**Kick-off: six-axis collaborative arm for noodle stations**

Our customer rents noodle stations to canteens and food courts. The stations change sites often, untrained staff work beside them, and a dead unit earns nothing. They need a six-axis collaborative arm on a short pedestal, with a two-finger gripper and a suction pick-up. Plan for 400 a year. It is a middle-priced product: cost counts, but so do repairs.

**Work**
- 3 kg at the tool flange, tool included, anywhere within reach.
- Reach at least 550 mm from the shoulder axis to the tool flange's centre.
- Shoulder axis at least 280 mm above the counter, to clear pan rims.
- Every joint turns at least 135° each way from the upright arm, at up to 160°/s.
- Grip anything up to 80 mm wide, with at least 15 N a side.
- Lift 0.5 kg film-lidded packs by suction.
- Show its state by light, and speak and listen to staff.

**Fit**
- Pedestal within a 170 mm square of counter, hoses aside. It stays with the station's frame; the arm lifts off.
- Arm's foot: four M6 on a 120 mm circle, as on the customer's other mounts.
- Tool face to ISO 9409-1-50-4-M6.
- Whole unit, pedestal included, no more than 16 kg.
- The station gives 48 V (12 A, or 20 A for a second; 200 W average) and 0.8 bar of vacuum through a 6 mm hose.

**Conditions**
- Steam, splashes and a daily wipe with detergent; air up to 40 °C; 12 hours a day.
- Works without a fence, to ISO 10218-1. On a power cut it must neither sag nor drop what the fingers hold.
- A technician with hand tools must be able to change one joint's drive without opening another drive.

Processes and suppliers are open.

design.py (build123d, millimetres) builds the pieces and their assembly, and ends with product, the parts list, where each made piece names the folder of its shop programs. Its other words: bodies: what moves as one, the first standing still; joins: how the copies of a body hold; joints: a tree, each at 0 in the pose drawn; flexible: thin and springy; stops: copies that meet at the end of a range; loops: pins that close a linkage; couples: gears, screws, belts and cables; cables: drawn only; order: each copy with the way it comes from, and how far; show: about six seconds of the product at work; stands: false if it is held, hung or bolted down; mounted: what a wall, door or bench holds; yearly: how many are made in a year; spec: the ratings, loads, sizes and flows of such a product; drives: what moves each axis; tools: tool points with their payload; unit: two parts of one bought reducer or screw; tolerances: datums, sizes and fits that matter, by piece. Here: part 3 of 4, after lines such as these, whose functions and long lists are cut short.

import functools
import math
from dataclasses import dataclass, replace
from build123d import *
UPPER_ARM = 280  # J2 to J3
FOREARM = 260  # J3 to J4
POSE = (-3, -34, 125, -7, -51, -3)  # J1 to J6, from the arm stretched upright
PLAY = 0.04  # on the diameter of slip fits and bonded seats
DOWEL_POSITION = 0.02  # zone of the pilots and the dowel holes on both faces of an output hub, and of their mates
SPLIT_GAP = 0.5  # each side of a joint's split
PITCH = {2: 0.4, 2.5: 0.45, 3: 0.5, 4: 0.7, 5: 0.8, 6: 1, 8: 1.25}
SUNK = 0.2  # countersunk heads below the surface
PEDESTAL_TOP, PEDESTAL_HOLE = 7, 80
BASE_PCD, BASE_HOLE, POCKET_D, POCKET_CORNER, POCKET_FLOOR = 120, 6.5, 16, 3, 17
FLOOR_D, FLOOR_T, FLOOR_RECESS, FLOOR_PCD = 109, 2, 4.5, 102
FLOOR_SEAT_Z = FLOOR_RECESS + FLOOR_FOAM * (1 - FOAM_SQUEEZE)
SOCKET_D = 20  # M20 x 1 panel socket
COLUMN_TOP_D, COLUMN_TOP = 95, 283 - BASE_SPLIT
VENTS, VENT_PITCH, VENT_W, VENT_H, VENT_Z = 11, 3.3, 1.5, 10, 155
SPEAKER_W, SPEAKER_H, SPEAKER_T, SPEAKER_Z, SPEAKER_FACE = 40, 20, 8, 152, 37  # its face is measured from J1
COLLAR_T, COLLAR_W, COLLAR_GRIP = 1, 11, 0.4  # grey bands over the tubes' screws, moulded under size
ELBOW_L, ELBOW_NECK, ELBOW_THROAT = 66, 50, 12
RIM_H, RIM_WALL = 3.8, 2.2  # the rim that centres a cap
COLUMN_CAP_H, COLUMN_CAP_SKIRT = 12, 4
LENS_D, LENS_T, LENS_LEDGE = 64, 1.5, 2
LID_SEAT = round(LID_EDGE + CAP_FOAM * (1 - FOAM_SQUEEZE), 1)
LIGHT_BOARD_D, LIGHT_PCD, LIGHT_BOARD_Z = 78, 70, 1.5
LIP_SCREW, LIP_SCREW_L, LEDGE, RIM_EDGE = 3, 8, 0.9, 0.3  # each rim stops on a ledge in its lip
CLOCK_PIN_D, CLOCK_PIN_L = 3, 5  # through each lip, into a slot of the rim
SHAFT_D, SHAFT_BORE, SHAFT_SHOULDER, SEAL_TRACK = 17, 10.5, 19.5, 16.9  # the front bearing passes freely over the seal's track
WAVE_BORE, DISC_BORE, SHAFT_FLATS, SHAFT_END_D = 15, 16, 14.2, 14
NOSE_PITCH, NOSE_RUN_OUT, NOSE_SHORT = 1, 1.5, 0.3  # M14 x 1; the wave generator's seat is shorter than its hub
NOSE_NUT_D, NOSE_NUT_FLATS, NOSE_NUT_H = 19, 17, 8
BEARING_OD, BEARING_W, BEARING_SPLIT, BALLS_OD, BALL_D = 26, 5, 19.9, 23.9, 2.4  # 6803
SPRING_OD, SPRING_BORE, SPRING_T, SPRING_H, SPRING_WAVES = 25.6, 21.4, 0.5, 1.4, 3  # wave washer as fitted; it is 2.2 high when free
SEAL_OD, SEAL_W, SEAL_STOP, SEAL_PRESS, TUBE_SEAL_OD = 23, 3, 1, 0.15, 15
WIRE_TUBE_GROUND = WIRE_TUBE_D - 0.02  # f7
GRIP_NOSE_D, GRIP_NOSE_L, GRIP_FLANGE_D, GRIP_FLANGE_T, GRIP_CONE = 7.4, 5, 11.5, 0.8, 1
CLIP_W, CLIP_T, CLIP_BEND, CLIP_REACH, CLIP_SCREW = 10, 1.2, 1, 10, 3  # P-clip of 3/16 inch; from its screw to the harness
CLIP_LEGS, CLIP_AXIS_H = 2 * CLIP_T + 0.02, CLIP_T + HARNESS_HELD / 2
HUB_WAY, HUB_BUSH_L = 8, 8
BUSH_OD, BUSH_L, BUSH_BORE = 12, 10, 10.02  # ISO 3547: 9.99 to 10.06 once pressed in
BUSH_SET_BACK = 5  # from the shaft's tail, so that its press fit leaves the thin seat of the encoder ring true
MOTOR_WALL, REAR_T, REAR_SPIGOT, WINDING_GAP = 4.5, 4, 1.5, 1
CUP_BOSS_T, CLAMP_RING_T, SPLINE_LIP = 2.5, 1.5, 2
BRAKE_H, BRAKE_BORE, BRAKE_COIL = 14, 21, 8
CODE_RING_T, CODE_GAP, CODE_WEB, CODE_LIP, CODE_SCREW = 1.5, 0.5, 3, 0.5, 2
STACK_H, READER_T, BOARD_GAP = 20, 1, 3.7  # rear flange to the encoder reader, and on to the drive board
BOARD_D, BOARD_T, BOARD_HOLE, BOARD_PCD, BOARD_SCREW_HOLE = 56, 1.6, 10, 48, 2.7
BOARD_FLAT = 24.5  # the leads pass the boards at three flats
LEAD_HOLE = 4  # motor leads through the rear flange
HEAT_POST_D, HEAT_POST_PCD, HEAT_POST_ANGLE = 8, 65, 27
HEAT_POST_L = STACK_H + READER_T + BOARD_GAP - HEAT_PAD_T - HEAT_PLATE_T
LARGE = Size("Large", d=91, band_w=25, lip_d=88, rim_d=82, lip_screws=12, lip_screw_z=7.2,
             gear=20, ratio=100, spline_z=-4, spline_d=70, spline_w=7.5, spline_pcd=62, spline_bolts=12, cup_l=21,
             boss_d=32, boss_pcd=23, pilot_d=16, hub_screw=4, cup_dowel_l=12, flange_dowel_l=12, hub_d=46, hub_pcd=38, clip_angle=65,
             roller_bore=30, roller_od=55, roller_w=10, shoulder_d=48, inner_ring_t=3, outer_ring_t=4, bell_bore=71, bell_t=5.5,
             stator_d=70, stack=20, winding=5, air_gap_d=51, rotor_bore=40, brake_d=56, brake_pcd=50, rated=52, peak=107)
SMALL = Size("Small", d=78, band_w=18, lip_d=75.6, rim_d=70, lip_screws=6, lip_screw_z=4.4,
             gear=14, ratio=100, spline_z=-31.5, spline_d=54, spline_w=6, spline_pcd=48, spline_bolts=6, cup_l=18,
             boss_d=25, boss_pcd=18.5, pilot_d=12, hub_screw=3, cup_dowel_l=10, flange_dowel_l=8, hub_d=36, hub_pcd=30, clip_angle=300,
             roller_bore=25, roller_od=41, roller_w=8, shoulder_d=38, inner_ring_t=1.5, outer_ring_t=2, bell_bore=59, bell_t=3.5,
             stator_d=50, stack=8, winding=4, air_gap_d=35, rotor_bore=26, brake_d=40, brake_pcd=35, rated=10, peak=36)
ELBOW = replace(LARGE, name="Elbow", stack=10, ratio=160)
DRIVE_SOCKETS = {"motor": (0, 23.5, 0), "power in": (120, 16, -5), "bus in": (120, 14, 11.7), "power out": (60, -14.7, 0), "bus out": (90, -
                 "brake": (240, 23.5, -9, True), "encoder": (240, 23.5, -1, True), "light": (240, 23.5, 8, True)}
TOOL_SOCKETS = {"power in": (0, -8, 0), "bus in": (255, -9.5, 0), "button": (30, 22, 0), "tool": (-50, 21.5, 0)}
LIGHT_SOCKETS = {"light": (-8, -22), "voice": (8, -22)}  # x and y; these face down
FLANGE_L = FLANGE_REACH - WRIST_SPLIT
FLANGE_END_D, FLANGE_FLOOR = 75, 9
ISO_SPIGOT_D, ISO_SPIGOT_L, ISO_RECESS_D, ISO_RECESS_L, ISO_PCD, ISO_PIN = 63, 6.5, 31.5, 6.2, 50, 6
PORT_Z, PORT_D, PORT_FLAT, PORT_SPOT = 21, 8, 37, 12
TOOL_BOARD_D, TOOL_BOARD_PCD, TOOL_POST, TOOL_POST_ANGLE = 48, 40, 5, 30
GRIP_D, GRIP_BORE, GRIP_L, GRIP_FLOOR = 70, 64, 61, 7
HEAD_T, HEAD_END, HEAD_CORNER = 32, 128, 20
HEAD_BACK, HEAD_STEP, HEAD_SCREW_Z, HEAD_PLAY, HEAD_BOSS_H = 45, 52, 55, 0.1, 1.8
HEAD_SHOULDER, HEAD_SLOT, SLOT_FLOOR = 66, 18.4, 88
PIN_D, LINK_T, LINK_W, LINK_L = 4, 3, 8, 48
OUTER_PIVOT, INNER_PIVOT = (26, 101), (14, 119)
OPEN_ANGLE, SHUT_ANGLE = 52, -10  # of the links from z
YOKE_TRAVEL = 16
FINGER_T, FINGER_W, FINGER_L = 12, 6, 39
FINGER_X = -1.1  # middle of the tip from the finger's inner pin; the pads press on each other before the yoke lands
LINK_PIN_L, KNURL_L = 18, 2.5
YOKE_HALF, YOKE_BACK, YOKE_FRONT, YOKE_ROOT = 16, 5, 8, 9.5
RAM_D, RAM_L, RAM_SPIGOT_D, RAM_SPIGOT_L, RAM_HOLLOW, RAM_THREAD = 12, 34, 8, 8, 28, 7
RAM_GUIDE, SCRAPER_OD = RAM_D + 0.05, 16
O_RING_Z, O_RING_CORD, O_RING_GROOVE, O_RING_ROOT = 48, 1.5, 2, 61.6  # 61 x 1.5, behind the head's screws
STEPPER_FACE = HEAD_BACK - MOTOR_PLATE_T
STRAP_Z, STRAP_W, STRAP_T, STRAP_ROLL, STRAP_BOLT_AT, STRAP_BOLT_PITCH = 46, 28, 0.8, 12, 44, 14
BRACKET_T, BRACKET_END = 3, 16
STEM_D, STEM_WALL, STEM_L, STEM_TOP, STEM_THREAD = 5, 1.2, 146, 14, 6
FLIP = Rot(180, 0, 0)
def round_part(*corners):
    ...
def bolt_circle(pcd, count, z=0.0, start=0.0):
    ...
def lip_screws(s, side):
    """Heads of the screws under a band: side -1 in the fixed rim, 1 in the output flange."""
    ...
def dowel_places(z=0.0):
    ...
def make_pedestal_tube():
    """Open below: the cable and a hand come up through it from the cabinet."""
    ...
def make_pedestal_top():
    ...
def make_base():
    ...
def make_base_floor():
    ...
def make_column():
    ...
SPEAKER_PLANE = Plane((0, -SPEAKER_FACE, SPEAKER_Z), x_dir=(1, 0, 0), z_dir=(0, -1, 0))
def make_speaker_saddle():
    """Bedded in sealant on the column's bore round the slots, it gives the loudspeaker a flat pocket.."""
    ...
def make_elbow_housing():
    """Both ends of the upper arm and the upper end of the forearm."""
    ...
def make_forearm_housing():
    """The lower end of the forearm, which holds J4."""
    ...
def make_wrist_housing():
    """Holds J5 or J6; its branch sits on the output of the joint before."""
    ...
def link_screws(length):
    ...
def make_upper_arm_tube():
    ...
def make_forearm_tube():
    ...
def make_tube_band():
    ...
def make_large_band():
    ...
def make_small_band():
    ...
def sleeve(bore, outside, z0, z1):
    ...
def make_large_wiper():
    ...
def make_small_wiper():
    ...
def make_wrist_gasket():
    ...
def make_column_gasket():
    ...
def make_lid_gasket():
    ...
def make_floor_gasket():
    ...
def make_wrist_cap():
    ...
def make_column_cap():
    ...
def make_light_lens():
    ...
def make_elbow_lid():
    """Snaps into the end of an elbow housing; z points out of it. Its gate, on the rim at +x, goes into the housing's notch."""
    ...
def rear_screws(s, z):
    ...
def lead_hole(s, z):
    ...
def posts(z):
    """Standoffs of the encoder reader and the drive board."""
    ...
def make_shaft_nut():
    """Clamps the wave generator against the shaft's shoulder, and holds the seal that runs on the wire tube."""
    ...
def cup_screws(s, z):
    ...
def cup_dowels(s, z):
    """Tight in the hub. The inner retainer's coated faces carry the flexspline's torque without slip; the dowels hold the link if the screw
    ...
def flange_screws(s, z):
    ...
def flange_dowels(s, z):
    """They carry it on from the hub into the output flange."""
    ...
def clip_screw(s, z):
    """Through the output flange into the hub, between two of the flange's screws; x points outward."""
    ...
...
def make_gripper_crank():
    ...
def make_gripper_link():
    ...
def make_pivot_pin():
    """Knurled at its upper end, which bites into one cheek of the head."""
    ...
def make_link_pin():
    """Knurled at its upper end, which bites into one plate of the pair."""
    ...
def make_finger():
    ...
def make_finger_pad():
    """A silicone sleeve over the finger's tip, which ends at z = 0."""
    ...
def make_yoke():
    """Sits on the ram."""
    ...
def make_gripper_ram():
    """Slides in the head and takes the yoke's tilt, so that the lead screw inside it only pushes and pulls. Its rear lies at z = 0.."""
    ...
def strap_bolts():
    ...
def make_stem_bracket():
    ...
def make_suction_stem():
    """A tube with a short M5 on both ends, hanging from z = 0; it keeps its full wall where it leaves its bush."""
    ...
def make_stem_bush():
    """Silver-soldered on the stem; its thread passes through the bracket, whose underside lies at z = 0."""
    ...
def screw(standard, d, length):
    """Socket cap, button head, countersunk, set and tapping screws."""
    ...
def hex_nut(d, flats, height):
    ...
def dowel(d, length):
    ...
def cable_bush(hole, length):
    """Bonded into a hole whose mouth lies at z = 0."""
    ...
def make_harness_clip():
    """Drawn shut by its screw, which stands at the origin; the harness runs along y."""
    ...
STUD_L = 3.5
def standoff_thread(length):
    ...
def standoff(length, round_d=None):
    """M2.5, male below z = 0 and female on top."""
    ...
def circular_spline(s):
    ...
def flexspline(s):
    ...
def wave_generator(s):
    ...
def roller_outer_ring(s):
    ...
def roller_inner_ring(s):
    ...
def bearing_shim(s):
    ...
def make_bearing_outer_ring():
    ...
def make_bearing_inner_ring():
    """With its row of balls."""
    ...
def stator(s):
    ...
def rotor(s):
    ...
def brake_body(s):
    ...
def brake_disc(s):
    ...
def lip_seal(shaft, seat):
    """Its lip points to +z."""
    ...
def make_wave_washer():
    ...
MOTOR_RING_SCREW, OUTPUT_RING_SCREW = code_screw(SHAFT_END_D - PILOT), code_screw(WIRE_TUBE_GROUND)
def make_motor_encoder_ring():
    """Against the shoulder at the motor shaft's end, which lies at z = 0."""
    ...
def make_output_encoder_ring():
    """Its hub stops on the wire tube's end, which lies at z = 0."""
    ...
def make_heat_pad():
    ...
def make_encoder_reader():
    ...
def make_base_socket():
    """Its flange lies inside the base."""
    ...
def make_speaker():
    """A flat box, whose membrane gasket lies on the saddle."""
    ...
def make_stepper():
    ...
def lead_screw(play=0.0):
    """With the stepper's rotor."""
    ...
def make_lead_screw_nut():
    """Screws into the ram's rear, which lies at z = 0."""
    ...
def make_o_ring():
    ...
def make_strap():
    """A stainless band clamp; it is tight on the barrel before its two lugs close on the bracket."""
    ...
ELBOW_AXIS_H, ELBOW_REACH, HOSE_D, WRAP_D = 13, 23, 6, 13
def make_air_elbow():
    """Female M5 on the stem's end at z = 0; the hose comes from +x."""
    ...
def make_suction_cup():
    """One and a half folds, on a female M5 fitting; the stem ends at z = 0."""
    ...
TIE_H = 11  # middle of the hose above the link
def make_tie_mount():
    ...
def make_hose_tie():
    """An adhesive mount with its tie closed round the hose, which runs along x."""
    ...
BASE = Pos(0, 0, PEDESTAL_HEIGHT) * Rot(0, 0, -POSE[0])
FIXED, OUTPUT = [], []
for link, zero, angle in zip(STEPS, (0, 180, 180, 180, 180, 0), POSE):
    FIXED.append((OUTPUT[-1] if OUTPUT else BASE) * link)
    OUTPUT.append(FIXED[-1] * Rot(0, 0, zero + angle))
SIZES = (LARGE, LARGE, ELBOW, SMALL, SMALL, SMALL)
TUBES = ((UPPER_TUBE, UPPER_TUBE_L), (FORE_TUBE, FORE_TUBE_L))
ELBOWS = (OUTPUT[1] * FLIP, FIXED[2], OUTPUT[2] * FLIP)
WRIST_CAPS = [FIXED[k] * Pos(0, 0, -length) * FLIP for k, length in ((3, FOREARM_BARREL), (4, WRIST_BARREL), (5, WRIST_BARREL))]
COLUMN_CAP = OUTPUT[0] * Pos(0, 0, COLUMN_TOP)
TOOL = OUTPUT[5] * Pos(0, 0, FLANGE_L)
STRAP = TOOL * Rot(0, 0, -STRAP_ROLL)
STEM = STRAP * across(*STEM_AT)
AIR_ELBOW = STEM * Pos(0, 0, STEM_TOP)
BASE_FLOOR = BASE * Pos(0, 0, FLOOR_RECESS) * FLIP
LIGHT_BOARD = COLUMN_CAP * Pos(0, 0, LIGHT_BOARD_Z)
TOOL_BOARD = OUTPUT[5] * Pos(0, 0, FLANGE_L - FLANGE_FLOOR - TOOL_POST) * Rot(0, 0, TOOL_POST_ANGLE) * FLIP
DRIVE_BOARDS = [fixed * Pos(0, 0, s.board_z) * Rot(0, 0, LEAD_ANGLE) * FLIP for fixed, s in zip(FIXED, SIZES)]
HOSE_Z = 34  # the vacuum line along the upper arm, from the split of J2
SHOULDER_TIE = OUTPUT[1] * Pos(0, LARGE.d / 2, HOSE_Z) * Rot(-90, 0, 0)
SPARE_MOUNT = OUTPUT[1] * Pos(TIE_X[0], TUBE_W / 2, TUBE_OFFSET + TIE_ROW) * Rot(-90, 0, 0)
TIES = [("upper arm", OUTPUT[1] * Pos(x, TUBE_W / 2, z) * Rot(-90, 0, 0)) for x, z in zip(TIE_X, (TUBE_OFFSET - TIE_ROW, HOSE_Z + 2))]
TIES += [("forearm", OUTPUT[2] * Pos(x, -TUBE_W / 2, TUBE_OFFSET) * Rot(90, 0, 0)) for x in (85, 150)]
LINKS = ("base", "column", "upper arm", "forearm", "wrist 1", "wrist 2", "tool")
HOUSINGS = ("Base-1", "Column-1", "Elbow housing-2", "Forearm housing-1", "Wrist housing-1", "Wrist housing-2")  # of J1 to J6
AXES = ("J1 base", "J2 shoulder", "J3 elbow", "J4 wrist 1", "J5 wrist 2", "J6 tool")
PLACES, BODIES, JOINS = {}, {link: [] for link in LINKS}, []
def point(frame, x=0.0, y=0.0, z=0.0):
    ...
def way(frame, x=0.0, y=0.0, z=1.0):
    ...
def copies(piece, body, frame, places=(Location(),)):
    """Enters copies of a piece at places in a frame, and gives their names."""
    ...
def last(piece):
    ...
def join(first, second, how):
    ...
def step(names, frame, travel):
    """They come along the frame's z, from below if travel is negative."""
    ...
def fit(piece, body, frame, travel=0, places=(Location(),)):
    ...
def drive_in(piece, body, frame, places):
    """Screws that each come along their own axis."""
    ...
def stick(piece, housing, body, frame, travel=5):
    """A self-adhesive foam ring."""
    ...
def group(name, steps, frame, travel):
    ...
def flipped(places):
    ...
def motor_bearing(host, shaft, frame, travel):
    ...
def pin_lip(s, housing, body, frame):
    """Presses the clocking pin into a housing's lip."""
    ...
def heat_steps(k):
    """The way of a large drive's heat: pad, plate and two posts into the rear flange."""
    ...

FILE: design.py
def joint_steps(k):
    """Builds joint k + 1 as a cartridge, slides it into its housing as far as the ledge, and screws it there.
    The two splines are meshed first; the wave generator is turned into them by the shaft's tail, before the brake goes on."""
    s, fixed, out, host, link, shaft = SIZES[k], FIXED[k], OUTPUT[k], LINKS[k], LINKS[k + 1], f"J{k + 1} rotor"
    shared = LARGE if s is ELBOW else s  # J3 has its own motor, gear set, motor housing, shaft and wire tube
    own, n, large = s.name, shared.name, shared is LARGE
    rear, tail, tube_end = fixed * Pos(0, 0, s.rear_z - shared.rear_z), fixed * Pos(0, 0, s.shaft_end), out * Pos(0, 0, s.tube_end)
    spindle = [
        fit(f"{own} motor shaft", shaft, fixed), fit(f"{own} rotor", shaft, fixed, 50), fit("Tail bush", shaft, tail * Pos(0, 0, BUSH_SET_BACK), -BUSH_SET_BACK - BUSH_L),
        motor_bearing(host, shaft, fixed * Pos(0, 0, s.front_bearing_z), 30), motor_bearing(host, shaft, fixed * Pos(0, 0, s.rear_bearing_z), -30)]
    end = [
        fit(f"{n} rear flange", host, rear), fit("Lead bush", host, fixed, 8, lead_hole(s, s.motor_end)),
        fit("Wave washer", host, fixed * Pos(0, 0, s.rear_bearing_z - SPRING_H), 10)]
    nut = [fit("Shaft nut", shaft, fixed * Pos(0, 0, s.wave_top)), fit("Tube seal", shaft, fixed * Pos(0, 0, s.wave_top + NOSE_NUT_H - SEAL_W), 8)]
    motor = [
        fit(f"{own} motor housing", host, fixed),
        fit("Shaft seal", host, fixed * Pos(0, 0, s.front_bearing_z + BEARING_W), -40),
        fit(f"{own} stator", host, fixed, -40),
        *group(f"J{k + 1} shaft", spindle, fixed, -60),
        *group(f"J{k + 1} end", end, fixed, -30),
        fit("Screw M2.5x8", host, fixed, -12, flipped(rear_screws(s, s.rear_z))),
        fit(f"{own} wave generator", shaft, fixed, 20),
        *group(f"J{k + 1} nut", nut, fixed, 10)]
    gear = [
        fit(f"{n} gear housing", host, fixed),
        step(copies(f"{n} crossed roller outer ring", host, fixed) + copies(f"{n} crossed roller inner ring", link, out), fixed, 15),
        fit(f"{n} bearing shim", link, out, 10),
        fit(f"{n} output hub", link, out, 25),
        cup_pins := fit(f"{n} cup dowel", link, out, -30, cup_dowels(s, s.cup_top - CUP_BOSS_T)),
        flange_pins := fit(f"{n} flange dowel", link, out, 12, flange_dowels(s, s.bell_top - s.flange_dowel_l)),
        fit(f"{n} inner retainer", link, out, -30, [Pos(0, 0, s.cup_top)]),
        fit(f"{own} flexspline", link, out, -30),
        fit(f"{n} clamp ring", link, out, -30, [Pos(0, 0, s.cup_top - CUP_BOSS_T - CLAMP_RING_T)]),
        fit("Screw M4x16" if large else "Screw M3x12", link, out, -45, flipped(cup_screws(s, s.cup_top - CUP_BOSS_T - CLAMP_RING_T))),
        fit(f"{own} wire tube", link, tube_end, -45),
        fit(f"{own} circular spline", host, fixed, -80)]
    cartridge = [
        *motor, *group(f"J{k + 1} gear", gear, fixed, 90),
        fit(f"{n} outer retainer", host, fixed, 15, [Pos(0, 0, s.roller_top)]),
        fit("Screw M3x50" if large else "Screw M3x40", host, fixed, 55, bolt_circle(s.spline_pcd, s.spline_bolts, s.bolt_z)),
        fit(f"{n} output flange", link, out, s.bell_top + 5),
        fit("Countersunk screw M4x12" if large else "Countersunk screw M3x8", link, out, 15, flange_screws(s, s.bell_top)),
        fit("Hub bush", link, out, 10, [Pos(0, 0, s.bell_top)]),
        step(copies(f"{n} brake", host, rear) + copies(f"{n} brake disc", shaft, rear), fixed, -30),
        fit("Screw M2.5x12", host, fixed, -25, flipped(bolt_circle(s.brake_pcd, 3, s.rear_z - BRAKE_COIL))),
        fit("Motor encoder ring", shaft, tail, -12), fit("Set screw M2x3", shaft, tail * MOTOR_RING_SCREW, 12),
        fit("Output encoder ring", link, tube_end, -10), fit("Set screw M2x3", link, tube_end * OUTPUT_RING_SCREW, 5),
        fit("Short standoff" if s.posts_on_brake else "Long standoff", host, fixed, -25, flipped(posts(s.rear_z - BRAKE_H * s.posts_on_brake))),
        fit("Encoder reader", host, fixed * Pos(0, 0, s.reader_z) * FLIP, 10),
        *(heat_steps(k) if large else []),
        fit("Drive board", host, DRIVE_BOARDS[k], 12),
        fit("Button screw M2.5x10", host, fixed, -12, flipped(posts(s.board_z - BOARD_T))),
        fit("Harness grip", host, DRIVE_BOARDS[k], 12),
        fit("Harness clip", link, out, 10, [clip_screw(s, s.bell_top)]),
        fit("Button screw M3x12" if large else "Button screw M3x10", link, out, 15, [clip_screw(s, s.bell_top + CLIP_LEGS)])]
    JOINS.extend([f"Motor bearing inner ring-{2 * k + i}", last(f"{own} motor shaft"), "press"] for i in (1, 2))
    JOINS.extend([pin, last(f"{n} output hub"), "press"] for pin in cup_pins["put"] + flange_pins["put"])
    for piece, seat in (("Shaft seal", f"{own} motor housing"), ("Tube seal", "Shaft nut"), ("Tail bush", f"{own} motor shaft"), ("Harness grip", "Drive board"),
                        (f"{n} crossed roller outer ring", f"{n} gear housing"), (f"{n} crossed roller inner ring", f"{n} output hub")):
        join(piece, seat, "press")
    for piece, seat in (("Lead bush", f"{n} rear flange"), ("Hub bush", f"{n} output hub"), (f"{own} stator", f"{own} motor housing"),
                        (f"{own} rotor", f"{own} motor shaft"), (f"{n} output hub", f"{own} wire tube")):
        join(piece, seat, "glue")
    return [pin_lip(s, HOUSINGS[k], host, fixed), *group(f"J{k + 1} cartridge", cartridge, fixed, 100), *drive_in("Countersunk screw M3x8", host, fixed, lip_screws(s, -1)),
            stick(f"{n} wiper", HOUSINGS[k], host, fixed * Pos(0, 0, -SPLIT_GAP), s.bell_top + 5)]


def housing_steps(k, piece, frame):
    """A casting that goes, with its pin, over the output of joint k + 1."""
    body = LINKS[k + 1]
    return group(body + " housing", [fit(piece, body, frame), pin_lip(SIZES[k], last(piece), body, OUTPUT[k] * FLIP)], OUTPUT[k], SIZES[k].bell_top + 10)


def close_joint(k):
    """Screws the next link to the output of joint k + 1, and stretches the band over both rows of screws."""
    band = ("Large band",) * 3 + ("Small band",) * 2 + ("Tool band",)
    return [*drive_in("Countersunk screw M3x8", LINKS[k + 1], OUTPUT[k], lip_screws(SIZES[k], 1)), {"put": copies(band[k], LINKS[k], FIXED[k]), "in_place": "opened"}]


def link_steps(k, tube, far_housing):
    """The upper arm or the forearm: two castings, a tube bonded and screwed between them, and bands stretched over its screws."""
    (frame, length), body = TUBES[k - 1], LINKS[k + 1]
    along = frame * Rot(0, 90, 0)
    near, pin = fit("Elbow housing", body, OUTPUT[k] * FLIP), pin_lip(LARGE, last("Elbow housing"), body, OUTPUT[k] * FLIP)
    middle, far = step(copies(tube, body, frame), along, 25), step(copies(far_housing, body, FIXED[k + 1]), along, 25)
    JOINS.extend([last(tube), *end["put"], "glue"] for end in (near, far))
    return group(body + " link", [
        near, pin, middle, far, *drive_in("Countersunk screw M3x8", body, frame, link_screws(length)),
        *[{"put": copies("Tube band", body, frame * Pos(x, 0, 0)), "in_place": "opened"} for x in (0, length - COLLAR_W)]], OUTPUT[k], 60)


def base_steps():
    floor = [fit("Base floor", "base", BASE_FLOOR), fit("Base socket", "base", BASE_FLOOR, -20), fit("Base socket nut", "base", BASE_FLOOR * Pos(0, 0, FLOOR_T), 15)]
    foot = [fit("Base", "base", BASE), *joint_steps(0), stick("Floor gasket", "Base-1", "base", BASE * Pos(0, 0, FLOOR_SEAT_Z) * FLIP, 10), *group("floor", floor, BASE_FLOOR, 20),
            fit("Button screw M3x8", "base", BASE_FLOOR, 15, bolt_circle(FLOOR_PCD, 4, FLOOR_T))]
    steps = [fit("Pedestal tube", "base", Rot(0, 0, 45 - POSE[0])), fit("Pedestal top", "base", BASE * Pos(0, 0, -PEDESTAL_TOP), 10),
             fit("Dowel 5x12", "base", BASE, 15, dowel_places(-PEDESTAL_TOP)), *group("foot", foot, BASE, 20),
             fit("Screw M6x25", "base", BASE, 80, bolt_circle(BASE_PCD, 4, POCKET_FLOOR))]
    join("Pedestal top", "Pedestal tube", "weld")  # TIG, all round
    JOINS.extend([f"Dowel 5x12-{i}", last("Pedestal top"), "press"] for i in (1, 2))
    return steps


def cap_steps():
    crown = [fit("Column cap", "column", COLUMN_CAP), fit("Light lens", "column", COLUMN_CAP * Pos(0, 0, COLUMN_CAP_H - LENS_T), 5),
             fit("Light board", "column", LIGHT_BOARD, -10), fit("Tapping screw 2.2x6.5", "column", LIGHT_BOARD, -10, flipped(bolt_circle(LIGHT_PCD, 3)))]
    voice = [fit("Speaker saddle", "column", OUTPUT[0]), step(copies("Loudspeaker", "column", OUTPUT[0]), OUTPUT[0] * SPEAKER_PLANE.location, -10)]
    steps = [{"group": "voice", "steps": voice}, {"put": ["@voice"], "path": [[0, 12, 0], [0, 0, 40]]},
             stick("Column gasket", "Column-1", "column", COLUMN_CAP * Pos(0, 0, RIM_H)), *group("crown", crown, COLUMN_CAP, 15)]
    join("Light lens", "Column cap", "glue")
    join("Loudspeaker", "Speaker saddle", "glue")
    join("Speaker saddle", "Column", "glue")
    join("Column cap", "Column", "snap")
    for i, (body, frame) in enumerate(zip(("upper arm", "upper arm", "forearm"), ELBOWS), 1):
        steps.append(stick("Lid gasket", f"Elbow housing-{i}", body, frame * Pos(0, 0, LID_SEAT - ELBOW_L) * FLIP))
        steps.append(fit("Elbow lid", body, frame * Pos(0, 0, -ELBOW_L) * FLIP * Rot(0, 0, 180), 10))
        JOINS.append([last("Elbow lid"), f"Elbow housing-{i}", "snap"])
    for body, frame, housing in zip(LINKS[3:], WRIST_CAPS, HOUSINGS[3:]):
        steps.append(stick("Wrist gasket", housing, body, frame * Pos(0, 0, RIM_H)))
        steps.append(fit("Wrist cap", body, frame, 10))
        JOINS.append([last("Wrist cap"), housing, "snap"])
    return steps


def flange_steps():
    button, socket = (OUTPUT[5] * port for port in ports())
    return group("flange", [
        fit("Tool flange", "tool", OUTPUT[5]), pin_lip(SMALL, "Tool flange-1", "tool", OUTPUT[5] * FLIP),
        fit("Tool standoff", "tool", OUTPUT[5], -40, flipped(tool_posts(FLANGE_L - FLANGE_FLOOR))),
        fit("Tool board", "tool", TOOL_BOARD, 35), fit("Button screw M2.5x5", "tool", TOOL_BOARD, 35, bolt_circle(TOOL_BOARD_PCD, 3, BOARD_T)),
        fit("Teach button", "tool", button, 12), fit("Tool socket", "tool", socket, 12)], OUTPUT[5], 25)


def swung(pivot, x, y):
    """Where a point of a link lies in the open gripper, as (y, z)."""
    a = math.radians(OPEN_ANGLE)
    return pivot[0] + x * math.cos(a) + y * math.sin(a), pivot[1] - x * math.sin(a) + y * math.cos(a)


def flat(at, x, angle=0):
    """Lays a plate's sketch into the gripper's middle plane, its underside at x."""
    return Plane.YZ.location * Pos(*at, x) * Rot(0, 0, -angle)


SIDES = {"right": TOOL, "left": TOOL * Rot(0, 0, 180)}
OUTER_TIP, INNER_TIP, YOKE_PIN = swung(OUTER_PIVOT, 0, LINK_L), swung(INNER_PIVOT, 0, LINK_L), swung(OUTER_PIVOT, *CRANK_TIP)


def finger_steps(side):
    """A finger between two cranks and two links, pinned together and slid into the head from the side."""
    frame, near, far = SIDES[side], FINGER_T / 2 + 0.1, -FINGER_T / 2 - 0.1 - LINK_T
    crank, link, finger = (f"{side} {name}" for name in ("crank", "link", "finger"))
    plates = lambda x, travel: [fit("Gripper crank", crank, frame * flat(OUTER_PIVOT, x, OPEN_ANGLE), travel), fit("Gripper link", link, frame * flat(INNER_PIVOT, x, OPEN_ANGLE), travel)]
    pins = ((OUTER_TIP, crank, "Gripper crank"), (INNER_TIP, link, "Gripper link"), (YOKE_PIN, crank, "Gripper crank"))
    steps, pinned = [fit("Finger", finger, frame * flat(INNER_TIP, -FINGER_T / 2))], []
    for at, body, plate in pins:
        pinned.append((fit("Link pin", body, frame * across(*at) * Pos(0, 0, -LINK_PIN_L / 2), 20), plate))
    steps += [pin for pin, _ in pinned[:2]]
    for x, travel in ((far, -10), (near, 10)):
        steps += plates(x, travel)
        JOINS.extend([pin["put"][0], last(plate), "press"] for pin, plate in pinned)
    steps += [pinned[2][0], fit("Finger pad", finger, frame * Pos(0, INNER_TIP[0] + FINGER_X, INNER_TIP[1] + FINGER_L), 35)]
    join("Finger pad", "Finger", "press")
    steps = group(side + " jaw", steps, frame * Rot(-90, 0, 0), 40)
    for pivot in (OUTER_PIVOT, INNER_PIVOT):
        steps.append(fit("Pivot pin", "tool", frame * across(*pivot) * Pos(0, 0, -HEAD_T / 2), 40))
        join("Pivot pin", "Gripper head", "press")
    return steps


def gripper_steps():
    rear = TOOL * Pos(0, 0, YOKE_PIN[1] - YOKE_BACK - RAM_L)
    ram = [fit("Gripper ram", "yoke", rear), fit("Lead screw nut", "yoke", rear, -15), step(copies("Yoke", "yoke", TOOL * flat((0, YOKE_PIN[1]), -FINGER_T / 2)), TOOL, 12),
           fit("Screw M4x10", "yoke", TOOL * Pos(0, 0, YOKE_PIN[1] + YOKE_FRONT), 15)]
    motor = [step(copies("Gripper motor", "tool", TOOL) + copies("Lead screw", "lead screw", TOOL), TOOL, 0), fit("Gripper motor plate", "tool", TOOL * Pos(0, 0, STEPPER_FACE), 45),
             fit("Countersunk screw M3x8", "tool", TOOL, 12, stepper_screws(HEAD_BACK - SUNK))]
    head = [fit("Gripper head", "tool", TOOL), fit("Ram scraper", "tool", TOOL * Pos(0, 0, SLOT_FLOOR - SEAL_W), 50),
            {"put": copies("Head O-ring", "tool", TOOL * Pos(0, 0, O_RING_Z)), "in_place": "opened"},
            *group("gripper drive", motor, TOOL, -80), fit("Screw M3x12", "tool", TOOL, -45, flipped(plate_screws(STEPPER_FACE))),
            *group("ram", ram, TOOL, 65),
            *finger_steps("right"), *finger_steps("left")]
    steps = [fit("Dowel 6x10", "tool", TOOL * Pos(ISO_PCD / 2, 0, -6), 15), fit("Gripper barrel", "tool", TOOL, 20),
             fit("Screw M6x16", "tool", TOOL, 75, tool_screws(GRIP_FLOOR)), fit("Grommet", "tool", TOOL * GRIP_CABLE, 8),
             *group("hand", head, TOOL, 50), *drive_in("Countersunk screw M3x12", "tool", TOOL, head_screws()), fit("Tool plug", "tool", OUTPUT[5] * ports()[1], 12)]
    join("Ram scraper", "Gripper head", "press")
    join("Grommet", "Gripper barrel", "snap")
    return steps


def stem_steps():
    lug, bolts = BRACKET_T / 2 + STRAP_T, [across(*at) for at in strap_bolts()]
    steps = [{"put": copies("Band clamp", "tool", STRAP), "in_place": "opened"}, step(copies("Stem bracket", "tool", STRAP * flat((0, 0), -BRACKET_T / 2)), STRAP * Rot(-90, 0, 0), 20),
             *[fit("Screw M4x10", "tool", STRAP * bolt * Pos(0, 0, lug), 12) for bolt in bolts],
             *[fit("Nut M4", "tool", STRAP * bolt * FLIP * Pos(0, 0, lug), 8) for bolt in bolts],
             *group("stem", [fit("Suction stem", "tool", AIR_ELBOW), fit("Stem bush", "tool", STEM * Pos(0, 0, -BRACKET_T / 2), 25)], STEM, -20),
             fit("Nut M8", "tool", STEM * Pos(0, 0, BRACKET_T / 2), 20), fit("Air elbow", "tool", AIR_ELBOW, 10), fit("Suction cup", "tool", AIR_ELBOW * Pos(0, 0, -STEM_L), -10)]
    join("Stem bush", "Suction stem", "solder")
    join("Band clamp", "Gripper barrel", "clamp")
    return steps


ORDER = [*base_steps(),
         *housing_steps(0, "Column", OUTPUT[0]), *close_joint(0), *joint_steps(1),
         *link_steps(1, "Upper arm tube", "Elbow housing"), *close_joint(1), *joint_steps(2),
         *link_steps(2, "Forearm tube", "Forearm housing"), *close_joint(2), *joint_steps(3),
         *housing_steps(3, "Wrist housing", FIXED[4]), *close_joint(3), *joint_steps(4),
         *housing_steps(4, "Wrist housing", FIXED[5]), *close_joint(4), *joint_steps(5),
         *flange_steps(), *close_joint(5), *cap_steps(), *gripper_steps(), *stem_steps(),
         *[fit("Hose tie", body, frame, 10) for body, frame in TIES], fit("Hose tie", "upper arm", SHOULDER_TIE, 10), fit("Tie mount", "upper arm", SPARE_MOUNT, 10)]
JOINS.extend([f"Hose tie-{i}", f"{body.capitalize()} tube-1", "glue"] for i, (body, _) in enumerate(TIES, 1))
JOINS.append([last("Hose tie"), "Elbow housing-1", "glue"])
join("Tie mount", "Upper arm tube", "glue")

# ======== Cables

WIRE_D, BUS_D, PHASE_D, LEAD_D, RIBBON_T, TOOL_CABLE_D = 1.3, 1, 1.3, 0.9, 0.7, 4  # flat cables by their thickness
BEND = 3.5  # radius of bends, in diameters
# The harness's strands: plug, colour, diameter, place across the plug, and angle round the bundle in the grip and in the hub
STRANDS = (("power", "red", WIRE_D, -4, 300, 325), ("power", "black", WIRE_D, 4, 180, 85), ("bus", "yellow", BUS_D, 0, 60, 205))
HELD_LAY, LOOSE_LAY, LAY_STEPS = 1.6, 2.7, 6  # from the middle of the bundle, where it is held and in the wire tube
LOOP_STEP, LOOP_CORNERS, LOOP_ONWARD = 30, 6, (3, 1, 1, 3, 3, 6)  # the slack turn on each output flange: its steps before the clip, and after it
INLET_LEVELS = (13, 0, -9.2, -19, -9.2, -9.2)  # the harness arrives so far over the top of each drive board
BASE_LOOP_R, BASE_LOOP_H, BASE_LOOP_ANGLES = 30, 22, (300, 60)  # the spare turn over the base's floor
GRIP_ARCH, FLAT_WAY = 3, BOARD_FLAT + 3  # the leads arch over the grip's flange, and pass outside the board's flat


def via(body, frame, spot, direction):
    return [body, point(frame, *spot), way(frame, *direction)]


def corner(body, frame, x=0.0, y=0.0, z=0.0):
    return body, (frame * Pos(x, y, z)).position


def wire(d, colour, *corners):
    """Straight from corner to corner, with a round bend at each."""
    spots = [spot for _, spot in corners]
    ways = [(b - a).normalized() for a, b in zip(spots, spots[1:])]
    through = [(*corners[0], ways[0])]
    for (body, spot), before, after in zip(corners[1:], ways, ways[1:]):
        half = math.radians(before.get_angle(after)) / 2
        if half < 0.02:
            through.append((body, spot, after))
            continue
        run, sag = BEND * d * math.tan(half), BEND * d * (1 / math.cos(half) - 1)
        crown = [(body, spot + (after - before).normalized() * sag, (before + after).normalized())] * (half > 0.4)
        through += [(body, spot - before * run, before), *crown, (body, spot + after * run, after)]
    through.append((*corners[-1], ways[-1]))
    return {"d": d, "finish": f"{colour} plastic", "through": [[body, [round(v, 2) for v in spot], [round(v, 3) for v in heading]] for body, spot, heading in through]}


def plugged(body, board, socket, pin, run):
    """Corners that enter a socket from so far in front of it."""
    return [corner(body, board * mouth(*socket), x, pin, 1.1) for x in (run, -1.5) if x]


def drive_plug(k, name, pin=0.0, run=6.0):
    return plugged(LINKS[k], DRIVE_BOARDS[k], DRIVE_SOCKETS[name], pin, run)


def abreast(middle, aside):
    """Corners of a strand that keeps its place in a bundle; aside is that place at the first of the bundle's corners."""
    ways = [(b - a).normalized() for a, b in zip(middle, middle[1:])]
    strand = [middle[0] + aside]
    for spot, before, after in zip(middle[1:], ways, ways[1:] + ways[-1:]):
        strand.append(strand[-1] + before * ((spot - strand[-1]).dot(before + after) / before.dot(before + after)))
    return strand


def slack_loop(k):
    """Middle of the harness on the output of joint k + 1: loose through the hub's bush and half a turn round to the clip, which shares the joint's twist
    with the wire tube, and on from the clip. On J6 a second half turn lets the tool flange come off far enough for its plugs."""
    s = SIZES[k]
    r, z, onward = (s.hub_pcd / 2 + CLIP_REACH) / math.cos(math.radians(LOOP_STEP / 2)), s.bell_top + CLIP_AXIS_H, LOOP_ONWARD[k]
    turn = [Vector(r, 0, z).rotate(Axis.Z, s.clip_angle - LOOP_STEP * (i + 0.5)) for i in range(-LOOP_CORNERS, onward)]
    if k in (1, 2):
        turn += [Vector(x, 0, z) for x in (ELBOW_NECK - 5, (UPPER_ARM, FOREARM)[k - 1] - ELBOW_NECK)]
    if k == 5:
        turn += [Vector(turn[-1].X / 2, turn[-1].Y / 2, z), Vector(0, 0, FLANGE_L - FLANGE_FLOOR - TOOL_POST - BOARD_T - GRIP_ARCH)]
    return [Vector(0, 0, s.bell_top - HUB_BUSH_L), Vector(0, 0, z + 1), *turn]


def through_joint(k, plug, pin, in_grip, in_hub):
    """Corners of one strand from the board of joint k + 1, through its grip, loosely wound along the wire tube, and round the slack loop."""
    s, host, link, board, middle = SIZES[k], LINKS[k], LINKS[k + 1], DRIVE_BOARDS[k], slack_loop(k)
    held = board * Rot(0, 0, in_grip)
    loop = abreast(middle, Vector(middle[2].X, middle[2].Y).normalized().rotate(Axis.Z, in_hub) * HELD_LAY)
    far = (held.inverse() * OUTPUT[k] * Pos(loop[0])).position
    twist, near = math.degrees(math.atan2(far.Y, far.X)), -GRIP_NOSE_L - 1
    lay = [corner(host if 2 * i < LAY_STEPS else link, held * Rot(0, 0, twist * i / LAY_STEPS), LOOSE_LAY, 0, near + (far.Z - near) * i / LAY_STEPS) for i in range(1, LAY_STEPS)]
    socket = drive_plug(k, f"{plug} out", pin, 2 if plug == "power" else 7)[::-1]
    return [*socket, *[corner(host, held, HELD_LAY, 0, z) for z in (BOARD_T + GRIP_ARCH, near)], *lay, *[corner(link, OUTPUT[k], *spot) for spot in loop]]


def from_base(angle):
    """Corners of one strand from the base's socket, round a spare turn that lets the floor come off before the plugs are drawn."""
    turn = [Vector(BASE_LOOP_R, 0, -BASE_LOOP_H).rotate(Axis.Z, a) for a in range(*BASE_LOOP_ANGLES, -LOOP_STEP)]
    strand = abreast([Vector(0, 0, -8), Vector(0, 0, -BASE_LOOP_H), *turn], Vector(LOOSE_LAY, 0).rotate(Axis.Z, angle))
    return [corner("base", BASE_FLOOR, *spot) for spot in strand]


def inlet(k, plug, pin):
    """Corners of one strand into the board of joint k + 1, or into the tool board."""
    if k == 6:
        return plugged("tool", TOOL_BOARD, TOOL_SOCKETS[f"{plug} in"], pin / 2, 0)
    socket = DRIVE_SOCKETS[f"{plug} in"]
    if not INLET_LEVELS[k]:
        return drive_plug(k, f"{plug} in", pin, LARGE.lip_d / 2 - socket[1])
    run, level = FLAT_WAY - socket[1], INLET_LEVELS[k] + pin / 4
    return [corner(LINKS[k], DRIVE_BOARDS[k] * mouth(*socket), run, pin, level), *drive_plug(k, f"{plug} in", pin, run)]


def harness(k):
    """48 V, 0 V and the bus with the brake rail and the stop line: from the board of joint k to the next board. Section 0 starts at the base's socket."""
    return [wire(d, colour, *(through_joint(k - 1, plug, pin, in_grip, in_hub) if k else from_base(in_hub)), *inlet(k, plug, pin))
            for plug, colour, d, pin, in_grip, in_hub in STRANDS]


def joint_leads(k):
    """The three phases, the brake's pair and the encoders' ribbon of joint k + 1."""
    s, body, board = SIZES[k], LINKS[k], DRIVE_BOARDS[k]
    back, brake_y, ribbon_y = board * Rot(0, 0, DRIVE_SOCKETS["brake"][0]), DRIVE_SOCKETS["brake"][2], DRIVE_SOCKETS["encoder"][2]
    coil_x, coil_z = math.sqrt((s.brake_d / 2 - 0.5) ** 2 - brake_y ** 2), s.board_z - s.rear_z + BRAKE_COIL / 2
    phases = [wire(PHASE_D, colour, *[corner(body, board, s.lead_r + 0.8 - 1.2 * abs(i), 0.7 * i, s.board_z - z) for z in (s.stack_z - s.winding + 0.5, s.rear_z - 4)],
                   corner(body, board, 29.5, 3.5 * i, -6), *drive_plug(k, "motor", 7 * i)) for i, colour in ((-1, "brown"), (0, "black"), (1, "grey"))]
    brake = [wire(LEAD_D, "blue", *[corner(body, back, x, brake_y + pin, coil_z) for x in (coil_x, max(coil_x + 4, 28))], *drive_plug(k, "brake", -pin, 4.5)) for pin in (-0.5, 0.5)]
    ribbon = wire(RIBBON_T, "white", *[corner(body, back, x, ribbon_y + 5, -BOARD_GAP - READER_T / 2) for x in (BOARD_FLAT - 0.5, 27.5)], *drive_plug(k, "encoder", 0, 4))
    return [*phases, *brake, ribbon]


def crown_leads():
    """From the drive board of J2 to the light board, and on to the loudspeaker."""
    hanging = lambda name, pin, drop: [corner("column", LIGHT_BOARD * Pos(*LIGHT_SOCKETS[name]), pin, 0, z) for z in (-drop, -1)]
    leads = []
    for pin in (-1, 1):
        speaker = corner("column", OUTPUT[0], LIGHT_SOCKETS["voice"][0] + pin, SPEAKER_T - SPEAKER_FACE - 0.5, VENT_Z)
        leads += [wire(LEAD_D, "white", *hanging("light", pin, 16)[::-1], *drive_plug(1, "light", pin)),
                  wire(LEAD_D, "white", speaker, *hanging("voice", pin, COLUMN_TOP + LIGHT_BOARD_Z - VENT_Z))]
    return leads


def tool_leads():
    """From the tool board to the teach button and the socket, and from the plug to the gripper's motor."""
    button, socket = (OUTPUT[5] * port for port in ports())
    inside = [wire(LEAD_D, "white", *[corner("tool", port, 0, -pin, z) for z in (-5.5, -7.5)], *plugged("tool", TOOL_BOARD, TOOL_SOCKETS[name], pin, 1.5))
              for name, port in (("button", button), ("tool", socket)) for pin in (-0.5, 0.5)]
    outside = wire(TOOL_CABLE_D, "black", *[corner("tool", socket, z=z) for z in (7.5, 58)], *[corner("tool", TOOL * GRIP_CABLE, z=z) for z in (40, -16)])
    return [*inside, outside]

def vacuum_line():
    """From the station, in spiral wrap along the outside of the arm; its last length is bare."""
    world = Location()
    run = lambda body, frame, *stations: [via(body, frame, *station) for station in stations]
    tied = [via(body, frame, (0, 0, TIE_H), (1, 0, 0)) for body, frame in TIES]
    cuff = via("tool", TOOL, (18, 125, -99), (0.15, -0.15, 1))
    wrapped = [
        *run("base", world, ((-48, 114, 20), (0, 0, 1)), ((-46, 112, 72), (0.15, -0.1, 1)), ((-6, 91, 110), (1, -0.5, 0))),
        *run("base", world, ((61, 61, 108), (1, -0.15, 0.1)), ((120, 67, 130), (1, -0.1, 0.4)), ((160, 39, 150), (1, -0.5, 0.5)),
             ((187, 36, 182), (0, -0.2, 1)), ((153, -12, 232), (-0.6, -0.7, 0.6))),  # slack for J1
        *run("upper arm", world, ((114, -50, 282), (-0.5, -0.3, 1)), ((103, -54, 322), (-0.1, 0.1, 1))),
        via("upper arm", SHOULDER_TIE, (0, 0, TIE_H), (1, 0, 0)), via("upper arm", OUTPUT[1], (38, 42, HOSE_Z - 1), (1, -0.4, 0)), *tied[:2],
        via("upper arm", OUTPUT[1], (UPPER_ARM, 56, 31), (1, 0.2, -0.1)),
        *run("upper arm", world, ((86, 132, 598), (-0.35, 0.8, 0.6)), ((70, 168, 609), (-0.45, 1, 0))),  # the arch over the elbow
        via("forearm", world, (45, 218, 580), (-0.35, 0.4, -1)), *tied[2:],
        *run("wrist 1", FIXED[4], ((40, 70, -70), (-1, 0, 0.5)), ((-26, 72, -49), (-1, -0.4, 0.1)), ((-56, 34, -45), (-0.2, -1, 0)),
             ((-49, -13, -45), (0.5, -1, 0)), ((-12, -47, -46), (1, -0.6, 0)), ((30, -62, -35), (1, -0.1, 0.6)), ((52, -55, 15), (0, 0, 1))),
        *run("wrist 2", TOOL, ((-10, 20, -164), (-0.3, 1, -0.1)), ((0, 67, -170), (0.15, 1, 0.1)), ((5, 104, -154), (0.15, 0.8, 0.7))), cuff]
    bare = [cuff, via("tool", TOOL, (25, 102, -46), (0.1, -0.55, 1)), *[via("tool", AIR_ELBOW, (x, 0, ELBOW_AXIS_H), (-1, 0, 0)) for x in (ELBOW_REACH + 15, 8)]]
    return [{"d": WRAP_D, "finish": "white plastic", "through": wrapped}, {"d": HOSE_D, "finish": "light grey plastic", "through": bare}]


def cables():
    return [*[w for k in range(7) for w in harness(k)], *[w for k in range(6) for w in joint_leads(k)], *crown_leads(), *tool_leads(), *vacuum_line()]


# ======== What each piece is

WHITE, GREY, RED = "white paint", "#9da3a6 rubber", "#c8283c anodised aluminium"
ALUMINIUM, CASTING, STAINLESS = "aluminium 6061-T6", "aluminium A356", "stainless steel 304"
SCREWS = {"Screw": "ISO4762", "Button screw": "ISO7380", "Countersunk screw": "ISO10642", "Set screw": "ISO4026", "Tapping screw": "TAPPING"}
OUTSIDE_SCREWS = ("Screw M6x25", "Screw M4x10", "Countersunk screw M3x8", "Countersunk screw M3x12")


def made(material, finish, *names, **more):
    return {name: {"folder": name.lower().replace(" ", "_"), "material": material, "finish": finish, **more} for name in names}


def bought(name, material, finish, grams, threads=()):
    return {"bought": name, "material": material, "finish": finish, "grams": grams, **({"threads": list(threads)} if threads else {})}


def thread(d, z0, z1, place=Location(), male=False, pitch=None):
    return {"male": male, "d": d, "pitch": pitch or PITCH[d], "from": point(place, z=z0), "to": point(place, z=z1)}


def nose_thread(s):
    return thread(SHAFT_END_D, s.nose, s.wave_top - NOSE_SHORT + NOSE_RUN_OUT, male=True, pitch=NOSE_PITCH)


def standoff_threads(length):
    return [thread(2.5, 0, -STUD_L, male=True), thread(2.5, length, length - standoff_thread(length))]


def unit_parts(s, units, grams):
    return {f"{s.name} {part}": bought(*unit[:3], mass, *unit[3:]) for (part, unit), mass in zip(units.items(), grams)}


def drive_units(s, motor_rating, grams):
    gear = f"strain wave reducer, hollow high-torque cup set {s.gear}, {s.ratio} to 1, {s.rated} N m"
    motor = f"frameless torque motor {s.stator_d} x {s.stack}, bore {s.rotor_bore}, {motor_rating}, 48 V"
    units = {"circular spline": (gear, "ductile iron", "grey steel"), "flexspline": (gear, "alloy steel", "bright steel"), "wave generator": (gear, "alloy steel", "bright steel"),
             "stator": (motor, "laminated silicon steel, copper", "copper"), "rotor": (motor, "steel ring with neodymium magnets", "nickel")}
    return unit_parts(s, units, grams)


def drive_copies(k, *parts):
    """Names of these parts of the motor or gear set of joint k + 1."""
    return [f"{SIZES[k].name} {part}-{SIZES[:k + 1].count(SIZES[k])}" for part in parts]


def joint_units(s, brake_torque, grams):
    roller = f"crossed roller bearing {s.roller_bore} x {s.roller_od} x {s.roller_w}, sealed"
    brake = f"spring-applied brake {brake_torque} N m, 48 V, bore {DISC_BORE} with two flats, {s.brake_d} x {BRAKE_H}"
    taps = [thread(2.5, 0, STUD_L + 1, place) for place in posts(s.rear_z - BRAKE_H) if s.posts_on_brake]
    units = {"crossed roller outer ring": (roller, "bearing steel", "ground steel"), "crossed roller inner ring": (roller, "bearing steel", "ground steel"),
             "brake": (brake, "mild steel S235", "zinc steel", taps), "brake disc": (brake, "steel hub, friction lining", "blackened steel")}
    return unit_parts(s, units, grams)


def dowel_pattern(s, pilot_d, dowel_d, dowel_z):
    """Tolerances of an output hub or flange: its dowel holes are reamed from its probed pilot, so that any hub takes any flange."""
    pilot_z = s.hub_top + s.bell_t / 2
    rounds = [([0, 0, pilot_z], pilot_d), *[(point(place), dowel_d) for place in flange_dowels(s, dowel_z)]]
    return {"datums": [[pilot_d / 2 + 3, 0, s.hub_top], [pilot_d / 2, 0, pilot_z]],
            "features": [{"at": at, "d": round(d, 2), "position": DOWEL_POSITION} for at, d in rounds]}


def placed(name, shape):
    return [place * shape for place in PLACES[name]]


def hinge(name, on, moves, frame, **more):
    return {"name": name, "type": "hinge", "on": on, "moves": moves, "at": point(frame), "axis": way(frame), **more}


def gripper_joints():
    joints = [{"name": "grip", "type": "slide", "on": "tool", "moves": "yoke", "at": point(TOOL, z=YOKE_PIN[1]), "axis": way(TOOL, z=-1), "range": [0, round(YOKE_TRAVEL, 2)]},
              hinge("lead screw", "tool", "lead screw", TOOL * Pos(0, 0, STEPPER_FACE))]
    for side, frame in SIDES.items():
        joints += [hinge(f"{side} crank", "tool", f"{side} crank", frame * across(*OUTER_PIVOT)), hinge(f"{side} link", "tool", f"{side} link", frame * across(*INNER_PIVOT)),
                   hinge(f"{side} finger", f"{side} crank", f"{side} finger", frame * across(*OUTER_TIP))]
    return joints


def gripper_loops():
    loops = []
    for side, frame in SIDES.items():
        loops += [{"between": [f"{side} finger", f"{side} link"], "at": point(frame, 0, *INNER_TIP), "axis": way(frame, 1, 0, 0)},
                  {"between": ["yoke", f"{side} crank"], "type": "slot", "along": way(frame, 0, 1, 0), "at": point(frame, 0, *YOKE_PIN), "axis": way(frame, 1, 0, 0)}]
    return loops


def pose(*angles, grip=0, seconds=1.0):
    return {"move": {**dict(zip(AXES, angles)), "grip": grip}, "seconds": seconds}


STEPPER = "closed-loop lead screw stepper NEMA 14 with driver, 24 V, 0.12 N m, Tr5 x 1 with nut"
BASE_SOCKET = "circular panel socket 20 mm, 3 power pins 60 V 20 A and 4 signal pins 60 V 5 A"

if __name__ == "__main__":
    assembly = Compound(children=[
        *placed("Base", make_base()),  # Base
        *placed("Column", make_column()),  # Column
        *placed("Elbow housing", make_elbow_housing()),  # Elbow housing
        *placed("Forearm housing", make_forearm_housing()),  # Forearm housing
        *placed("Wrist housing", make_wrist_housing()),  # Wrist housing
        *placed("Upper arm tube", make_upper_arm_tube()),  # Upper arm tube
        *placed("Forearm tube", make_forearm_tube()),  # Forearm tube
        *placed("Tool flange", make_tool_flange()),  # Tool flange
        *placed("Column cap", make_column_cap()),  # Column cap
        *placed("Elbow lid", make_elbow_lid()),  # Elbow lid
        *placed("Wrist cap", make_wrist_cap()),  # Wrist cap
        *placed("Light lens", make_light_lens()),  # Light lens
        *placed("Speaker saddle", make_speaker_saddle()),  # Speaker saddle
        *placed("Large band", make_large_band()),  # Large band
        *placed("Tube band", make_tube_band()),  # Tube band
        *placed("Small band", make_small_band()),  # Small band
        *placed("Tool band", make_small_band()),  # Tool band
        *placed("Finger pad", make_finger_pad()),  # Finger pad
        *placed("Column gasket", make_column_gasket()),  # Column gasket
        *placed("Lid gasket", make_lid_gasket()),  # Lid gasket
        *placed("Wrist gasket", make_wrist_gasket()),  # Wrist gasket
        *placed("Floor gasket", make_floor_gasket()),  # Floor gasket
        *placed("Large wiper", make_large_wiper()),  # Large wiper
        *placed("Small wiper", make_small_wiper()),  # Small wiper
        *placed("Pivot pin", make_pivot_pin()),  # Pivot pin
        *placed("Link pin", make_link_pin()),  # Link pin
        *placed("Pedestal tube", make_pedestal_tube()),  # Pedestal tube
        *placed("Pedestal top", make_pedestal_top()),  # Pedestal top
        *placed("Stem bracket", make_stem_bracket()),  # Stem bracket
        *placed("Suction stem", make_suction_stem()),  # Suction stem
        *placed("Stem bush", make_stem_bush()),  # Stem bush
        *placed("Base floor", make_base_floor()),  # Base floor
        *placed("Gripper barrel", make_gripper_barrel()),  # Gripper barrel
        *placed("Yoke", make_yoke()),  # Yoke
        *placed("Gripper ram", make_gripper_ram()),  # Gripper ram
        *placed("Gripper crank", make_gripper_crank()),  # Gripper crank
        *placed("Gripper link", make_gripper_link()),  # Gripper link
        *placed("Finger", make_finger()),  # Finger
        *placed("Gripper head", make_gripper_head()),  # Gripper head
        *placed("Gripper motor plate", make_gripper_motor_plate()),  # Gripper motor plate
        *placed("Drive board", make_drive_board()),  # Drive board
        *placed("Tool board", make_tool_board()),  # Tool board
        *placed("Light board", make_light_board()),  # Light board
        *placed("Large motor housing", make_large_motor_housing()),  # Large motor housing
        *placed("Large rear flange", make_large_rear_flange()),  # Large rear flange
        *placed("Large gear housing", make_large_gear_housing()),  # Large gear housing
        *placed("Large output flange", make_large_output_flange()),  # Large output flange
        *placed("Large outer retainer", make_large_outer_retainer()),  # Large outer retainer
        *placed("Elbow motor housing", make_elbow_motor_housing()),  # Elbow motor housing
        *placed("Small motor housing", make_small_motor_housing()),  # Small motor housing
        *placed("Small rear flange", make_small_rear_flange()),  # Small rear flange
        *placed("Small gear housing", make_small_gear_housing()),  # Small gear housing
        *placed("Small output flange", make_small_output_flange()),  # Small output flange
        *placed("Small outer retainer", make_small_outer_retainer()),  # Small outer retainer
        *placed("Large motor shaft", make_large_motor_shaft()),  # Large motor shaft
        *placed("Large output hub", make_large_output_hub()),  # Large output hub
        *placed("Elbow motor shaft", make_elbow_motor_shaft()),  # Elbow motor shaft
        *placed("Small motor shaft", make_small_motor_shaft()),  # Small motor shaft
        *placed("Small output hub", make_small_output_hub()),  # Small output hub
        *placed("Large inner retainer", make_large_inner_retainer()),  # Large inner retainer
        *placed("Large clamp ring", make_large_clamp_ring()),  # Large clamp ring
        *placed("Large wire tube", make_large_wire_tube()),  # Large wire tube
        *placed("Elbow wire tube", make_elbow_wire_tube()),  # Elbow wire tube
        *placed("Small inner retainer", make_small_inner_retainer()),  # Small inner retainer
        *placed("Small clamp ring", make_small_clamp_ring()),  # Small clamp ring
        *placed("Small wire tube", make_small_wire_tube()),  # Small wire tube
        *placed("Shaft nut", make_shaft_nut()),  # Shaft nut
        *placed("Harness grip", make_harness_grip()),  # Harness grip
        *placed("Heat plate", make_heat_plate()),  # Heat plate
        *placed("Large circular spline", circular_spline(LARGE)),  # Large circular spline
        *placed("Large flexspline", flexspline(LARGE)),  # Large flexspline
        *placed("Large wave generator", wave_generator(LARGE)),  # Large wave generator
        *placed("Large crossed roller outer ring", roller_outer_ring(LARGE)),  # Large crossed roller outer ring
        *placed("Large crossed roller inner ring", roller_inner_ring(LARGE)),  # Large crossed roller inner ring
        *placed("Large bearing shim", bearing_shim(LARGE)),  # Large bearing shim
        *placed("Large stator", stator(LARGE)),  # Large stator
        *placed("Large rotor", rotor(LARGE)),  # Large rotor
        *placed("Large brake", brake_body(LARGE)),  # Large brake
        *placed("Large brake disc", brake_disc(LARGE)),  # Large brake disc
        *placed("Elbow circular spline", circular_spline(ELBOW)),  # Elbow circular spline
        *placed("Elbow flexspline", flexspline(ELBOW)),  # Elbow flexspline
        *placed("Elbow wave generator", wave_generator(ELBOW)),  # Elbow wave generator
        *placed("Elbow stator", stator(ELBOW)),  # Elbow stator
        *placed("Elbow rotor", rotor(ELBOW)),  # Elbow rotor
        *placed("Small circular spline", circular_spline(SMALL)),  # Small circular spline
        *placed("Small flexspline", flexspline(SMALL)),  # Small flexspline
        *placed("Small wave generator", wave_generator(SMALL)),  # Small wave generator
        *placed("Small crossed roller outer ring", roller_outer_ring(SMALL)),  # Small crossed roller outer ring
        *placed("Small crossed roller inner ring", roller_inner_ring(SMALL)),  # Small crossed roller inner ring
        *placed("Small bearing shim", bearing_shim(SMALL)),  # Small bearing shim
        *placed("Small stator", stator(SMALL)),  # Small stator
        *placed("Small rotor", rotor(SMALL)),  # Small rotor
        *placed("Small brake", brake_body(SMALL)),  # Small brake
        *placed("Small brake disc", brake_disc(SMALL)),  # Small brake disc
        *placed("Screw M2.5x8", screw("ISO4762", 2.5, 8)),  # Screw M2.5x8
        *placed("Screw M2.5x12", screw("ISO4762", 2.5, 12)),  # Screw M2.5x12
        *placed("Set screw M2x3", screw("ISO4026", CODE_SCREW, 3)),  # Set screw M2x3
        *placed("Screw M4x16", screw("ISO4762", 4, 16)),  # Screw M4x16
        *placed("Screw M3x50", screw("ISO4762", 3, 50)),  # Screw M3x50
        *placed("Countersunk screw M4x12", screw("ISO10642", 4, 12)),  # Countersunk screw M4x12
        *placed("Button screw M2.5x10", screw("ISO7380", 2.5, 10)),  # Button screw M2.5x10
        *placed("Countersunk screw M3x8", screw("ISO10642", LIP_SCREW, LIP_SCREW_L)),  # Countersunk screw M3x8
        *placed("Button screw M3x8", screw("ISO7380", 3, 8)),  # Button screw M3x8
        *placed("Button screw M3x10", screw("ISO7380", CLIP_SCREW, 10)),  # Button screw M3x10
        *placed("Button screw M3x12", screw("ISO7380", CLIP_SCREW, 12)),  # Button screw M3x12
        *placed("Screw M6x25", screw("ISO4762", 6, 25)),  # Screw M6x25
        *placed("Screw M3x12", screw("ISO4762", 3, 12)),  # Screw M3x12
        *placed("Screw M3x40", screw("ISO4762", 3, 40)),  # Screw M3x40
        *placed("Button screw M2.5x5", screw("ISO7380", 2.5, 5)),  # Button screw M2.5x5
        *placed("Tapping screw 2.2x6.5", screw("TAPPING", 2.2, 6.5)),  # Tapping screw 2.2x6.5
        *placed("Screw M6x16", screw("ISO4762", 6, 16)),  # Screw M6x16
        *placed("Countersunk screw M3x12", screw("ISO10642", 3, 12)),  # Countersunk screw M3x12
        *placed("Screw M4x10", screw("ISO4762", 4, 10)),  # Screw M4x10
        *placed("Dowel 5x12", dowel(5, 12)),  # Dowel 5x12
        *placed("Dowel 6x10", dowel(6, 10)),  # Dowel 6x10
        *placed("Dowel 3x5", dowel(CLOCK_PIN_D, CLOCK_PIN_L)),  # Dowel 3x5
        *placed("Large cup dowel", dowel(LARGE.hub_screw, LARGE.cup_dowel_l)),  # Large cup dowel
        *placed("Small cup dowel", dowel(SMALL.hub_screw, SMALL.cup_dowel_l)),  # Small cup dowel
        *placed("Large flange dowel", dowel(LARGE.hub_screw, LARGE.flange_dowel_l)),  # Large flange dowel
        *placed("Small flange dowel", dowel(SMALL.hub_screw, SMALL.flange_dowel_l)),  # Small flange dowel
        *placed("Nut M4", hex_nut(4, 7, 5)),  # Nut M4
        *placed("Nut M8", hex_nut(8, 13, 4)),  # Nut M8
        *placed("Motor bearing outer ring", make_bearing_outer_ring()),  # Motor bearing outer ring
        *placed("Motor bearing inner ring", make_bearing_inner_ring()),  # Motor bearing inner ring
        *placed("Wave washer", make_wave_washer()),  # Wave washer
        *placed("Shaft seal", lip_seal(SEAL_TRACK, SEAL_OD)),  # Shaft seal
        *placed("Tube seal", lip_seal(WIRE_TUBE_GROUND, TUBE_SEAL_OD)),  # Tube seal
        *placed("Ram scraper", lip_seal(RAM_D, SCRAPER_OD)),  # Ram scraper
        *placed("Head O-ring", make_o_ring()),  # Head O-ring
        *placed("Tail bush", sleeve(BUSH_BORE, BUSH_OD + PLAY, 0, BUSH_L)),  # Tail bush
        *placed("Motor encoder ring", make_motor_encoder_ring()),  # Motor encoder ring
        *placed("Output encoder ring", make_output_encoder_ring()),  # Output encoder ring
        *placed("Encoder reader", make_encoder_reader()),  # Encoder reader
        *placed("Short standoff", standoff(STACK_H - BRAKE_H)),  # Short standoff
        *placed("Long standoff", standoff(STACK_H)),  # Long standoff
        *placed("Tool standoff", standoff(TOOL_POST)),  # Tool standoff
        *placed("Heat post", standoff(HEAT_POST_L, HEAT_POST_D)),  # Heat post
        *placed("Heat pad", make_heat_pad()),  # Heat pad
        *placed("Base socket", make_base_socket()),  # Base socket
        *placed("Base socket nut", hex_nut(SOCKET_D, 23, 2)),  # Base socket nut
        *placed("Loudspeaker", make_speaker()),  # Loudspeaker
        *placed("Teach button", round_part((0, -6), (PORT_D, -6), (PORT_D, 0), (10, 0), (10, 1.5), (6, 1.5), (6, 2.5), (0, 2.5))),  # Teach button
        *placed("Tool socket", round_part((0, -6), (PORT_D, -6), (PORT_D, 0), (11, 0), (11, 2), (PORT_D, 2), (PORT_D, 8), (0, 8))),  # Tool socket
        *placed("Tool plug", round_part((PORT_D, 3), (10, 3), (10, 24), (6, 34), (0, 34), (0, 8), (PORT_D, 8))),  # Tool plug
        *placed("Lead bush", cable_bush(LEAD_HOLE, REAR_T)),  # Lead bush
        *placed("Hub bush", cable_bush(HUB_WAY, HUB_BUSH_L)),  # Hub bush
        *placed("Harness clip", make_harness_clip()),  # Harness clip
        *placed("Grommet", round_part((4, 1.5), (10, 1.5), (10, 0), (7.1, 0), (7.1, -3.3), (8.4, -3.3), (6.5, -5.5), (4, -5.5))),  # Grommet
        *placed("Gripper motor", make_stepper()),  # Gripper motor
        *placed("Lead screw", lead_screw()),  # Lead screw
        *placed("Lead screw nut", make_lead_screw_nut()),  # Lead screw nut
        *placed("Band clamp", make_strap()),  # Band clamp
        *placed("Air elbow", make_air_elbow()),  # Air elbow
        *placed("Suction cup", make_suction_cup()),  # Suction cup
        *placed("Hose tie", make_hose_tie()),  # Hose tie
        *placed("Tie mount", make_tie_mount()),  # Tie mount
    ])

product = {
    "name": "Six-axis collaborative cooking arm with gripper and suction cup",
    "yearly": 400,
    "pieces": {
        **made(CASTING, WHITE, "Base", "Column", "Elbow housing", "Forearm housing", "Wrist housing"),  # heat treated to T6 before machining
        **made("aluminium 6063-T6", WHITE, "Upper arm tube", "Forearm tube"),
        **made(ALUMINIUM, WHITE, "Tool flange"),
        **made("PC-ABS", "white plastic", "Column cap", "Elbow lid", "Wrist cap"),
        **made("acrylic", "#c4c6c8 plastic", "Light lens"),
        **made("PA12", "black plastic", "Speaker saddle"),
        **made("TPU", "black rubber", "Harness grip"),
        **made("silicone", GREY, "Large band", "Tube band"),
        **made("silicone", "#c9cbcf rubber", "Small band"),
        "Tool band": {"folder": "small_band", "material": "silicone", "finish": "#f0f0f0 rubber"},
        **made("silicone", "#ee8fa0 rubber", "Finger pad"),
        # closed-cell EPDM, self-adhesive; the wipers have a PTFE film on their running face
        **made("foam", "black rubber", "Column gasket", "Lid gasket", "Wrist gasket", "Floor gasket", "Large wiper", "Small wiper"),
        **made("stainless steel 303", "stainless steel", "Pivot pin", "Link pin", "Gripper ram"),
        **made(STAINLESS, "stainless steel", "Pedestal tube", "Pedestal top", "Stem bracket", "Suction stem", "Stem bush"),
        **made(ALUMINIUM, "aluminium", "Base floor", "Gripper barrel", "Gripper motor plate", "Yoke"),
        **made("copper", "copper", "Heat plate"),
        **made(ALUMINIUM, RED, "Gripper crank", "Gripper link", "Finger"),
        **made("acetal (POM)", "white plastic", "Gripper head"),
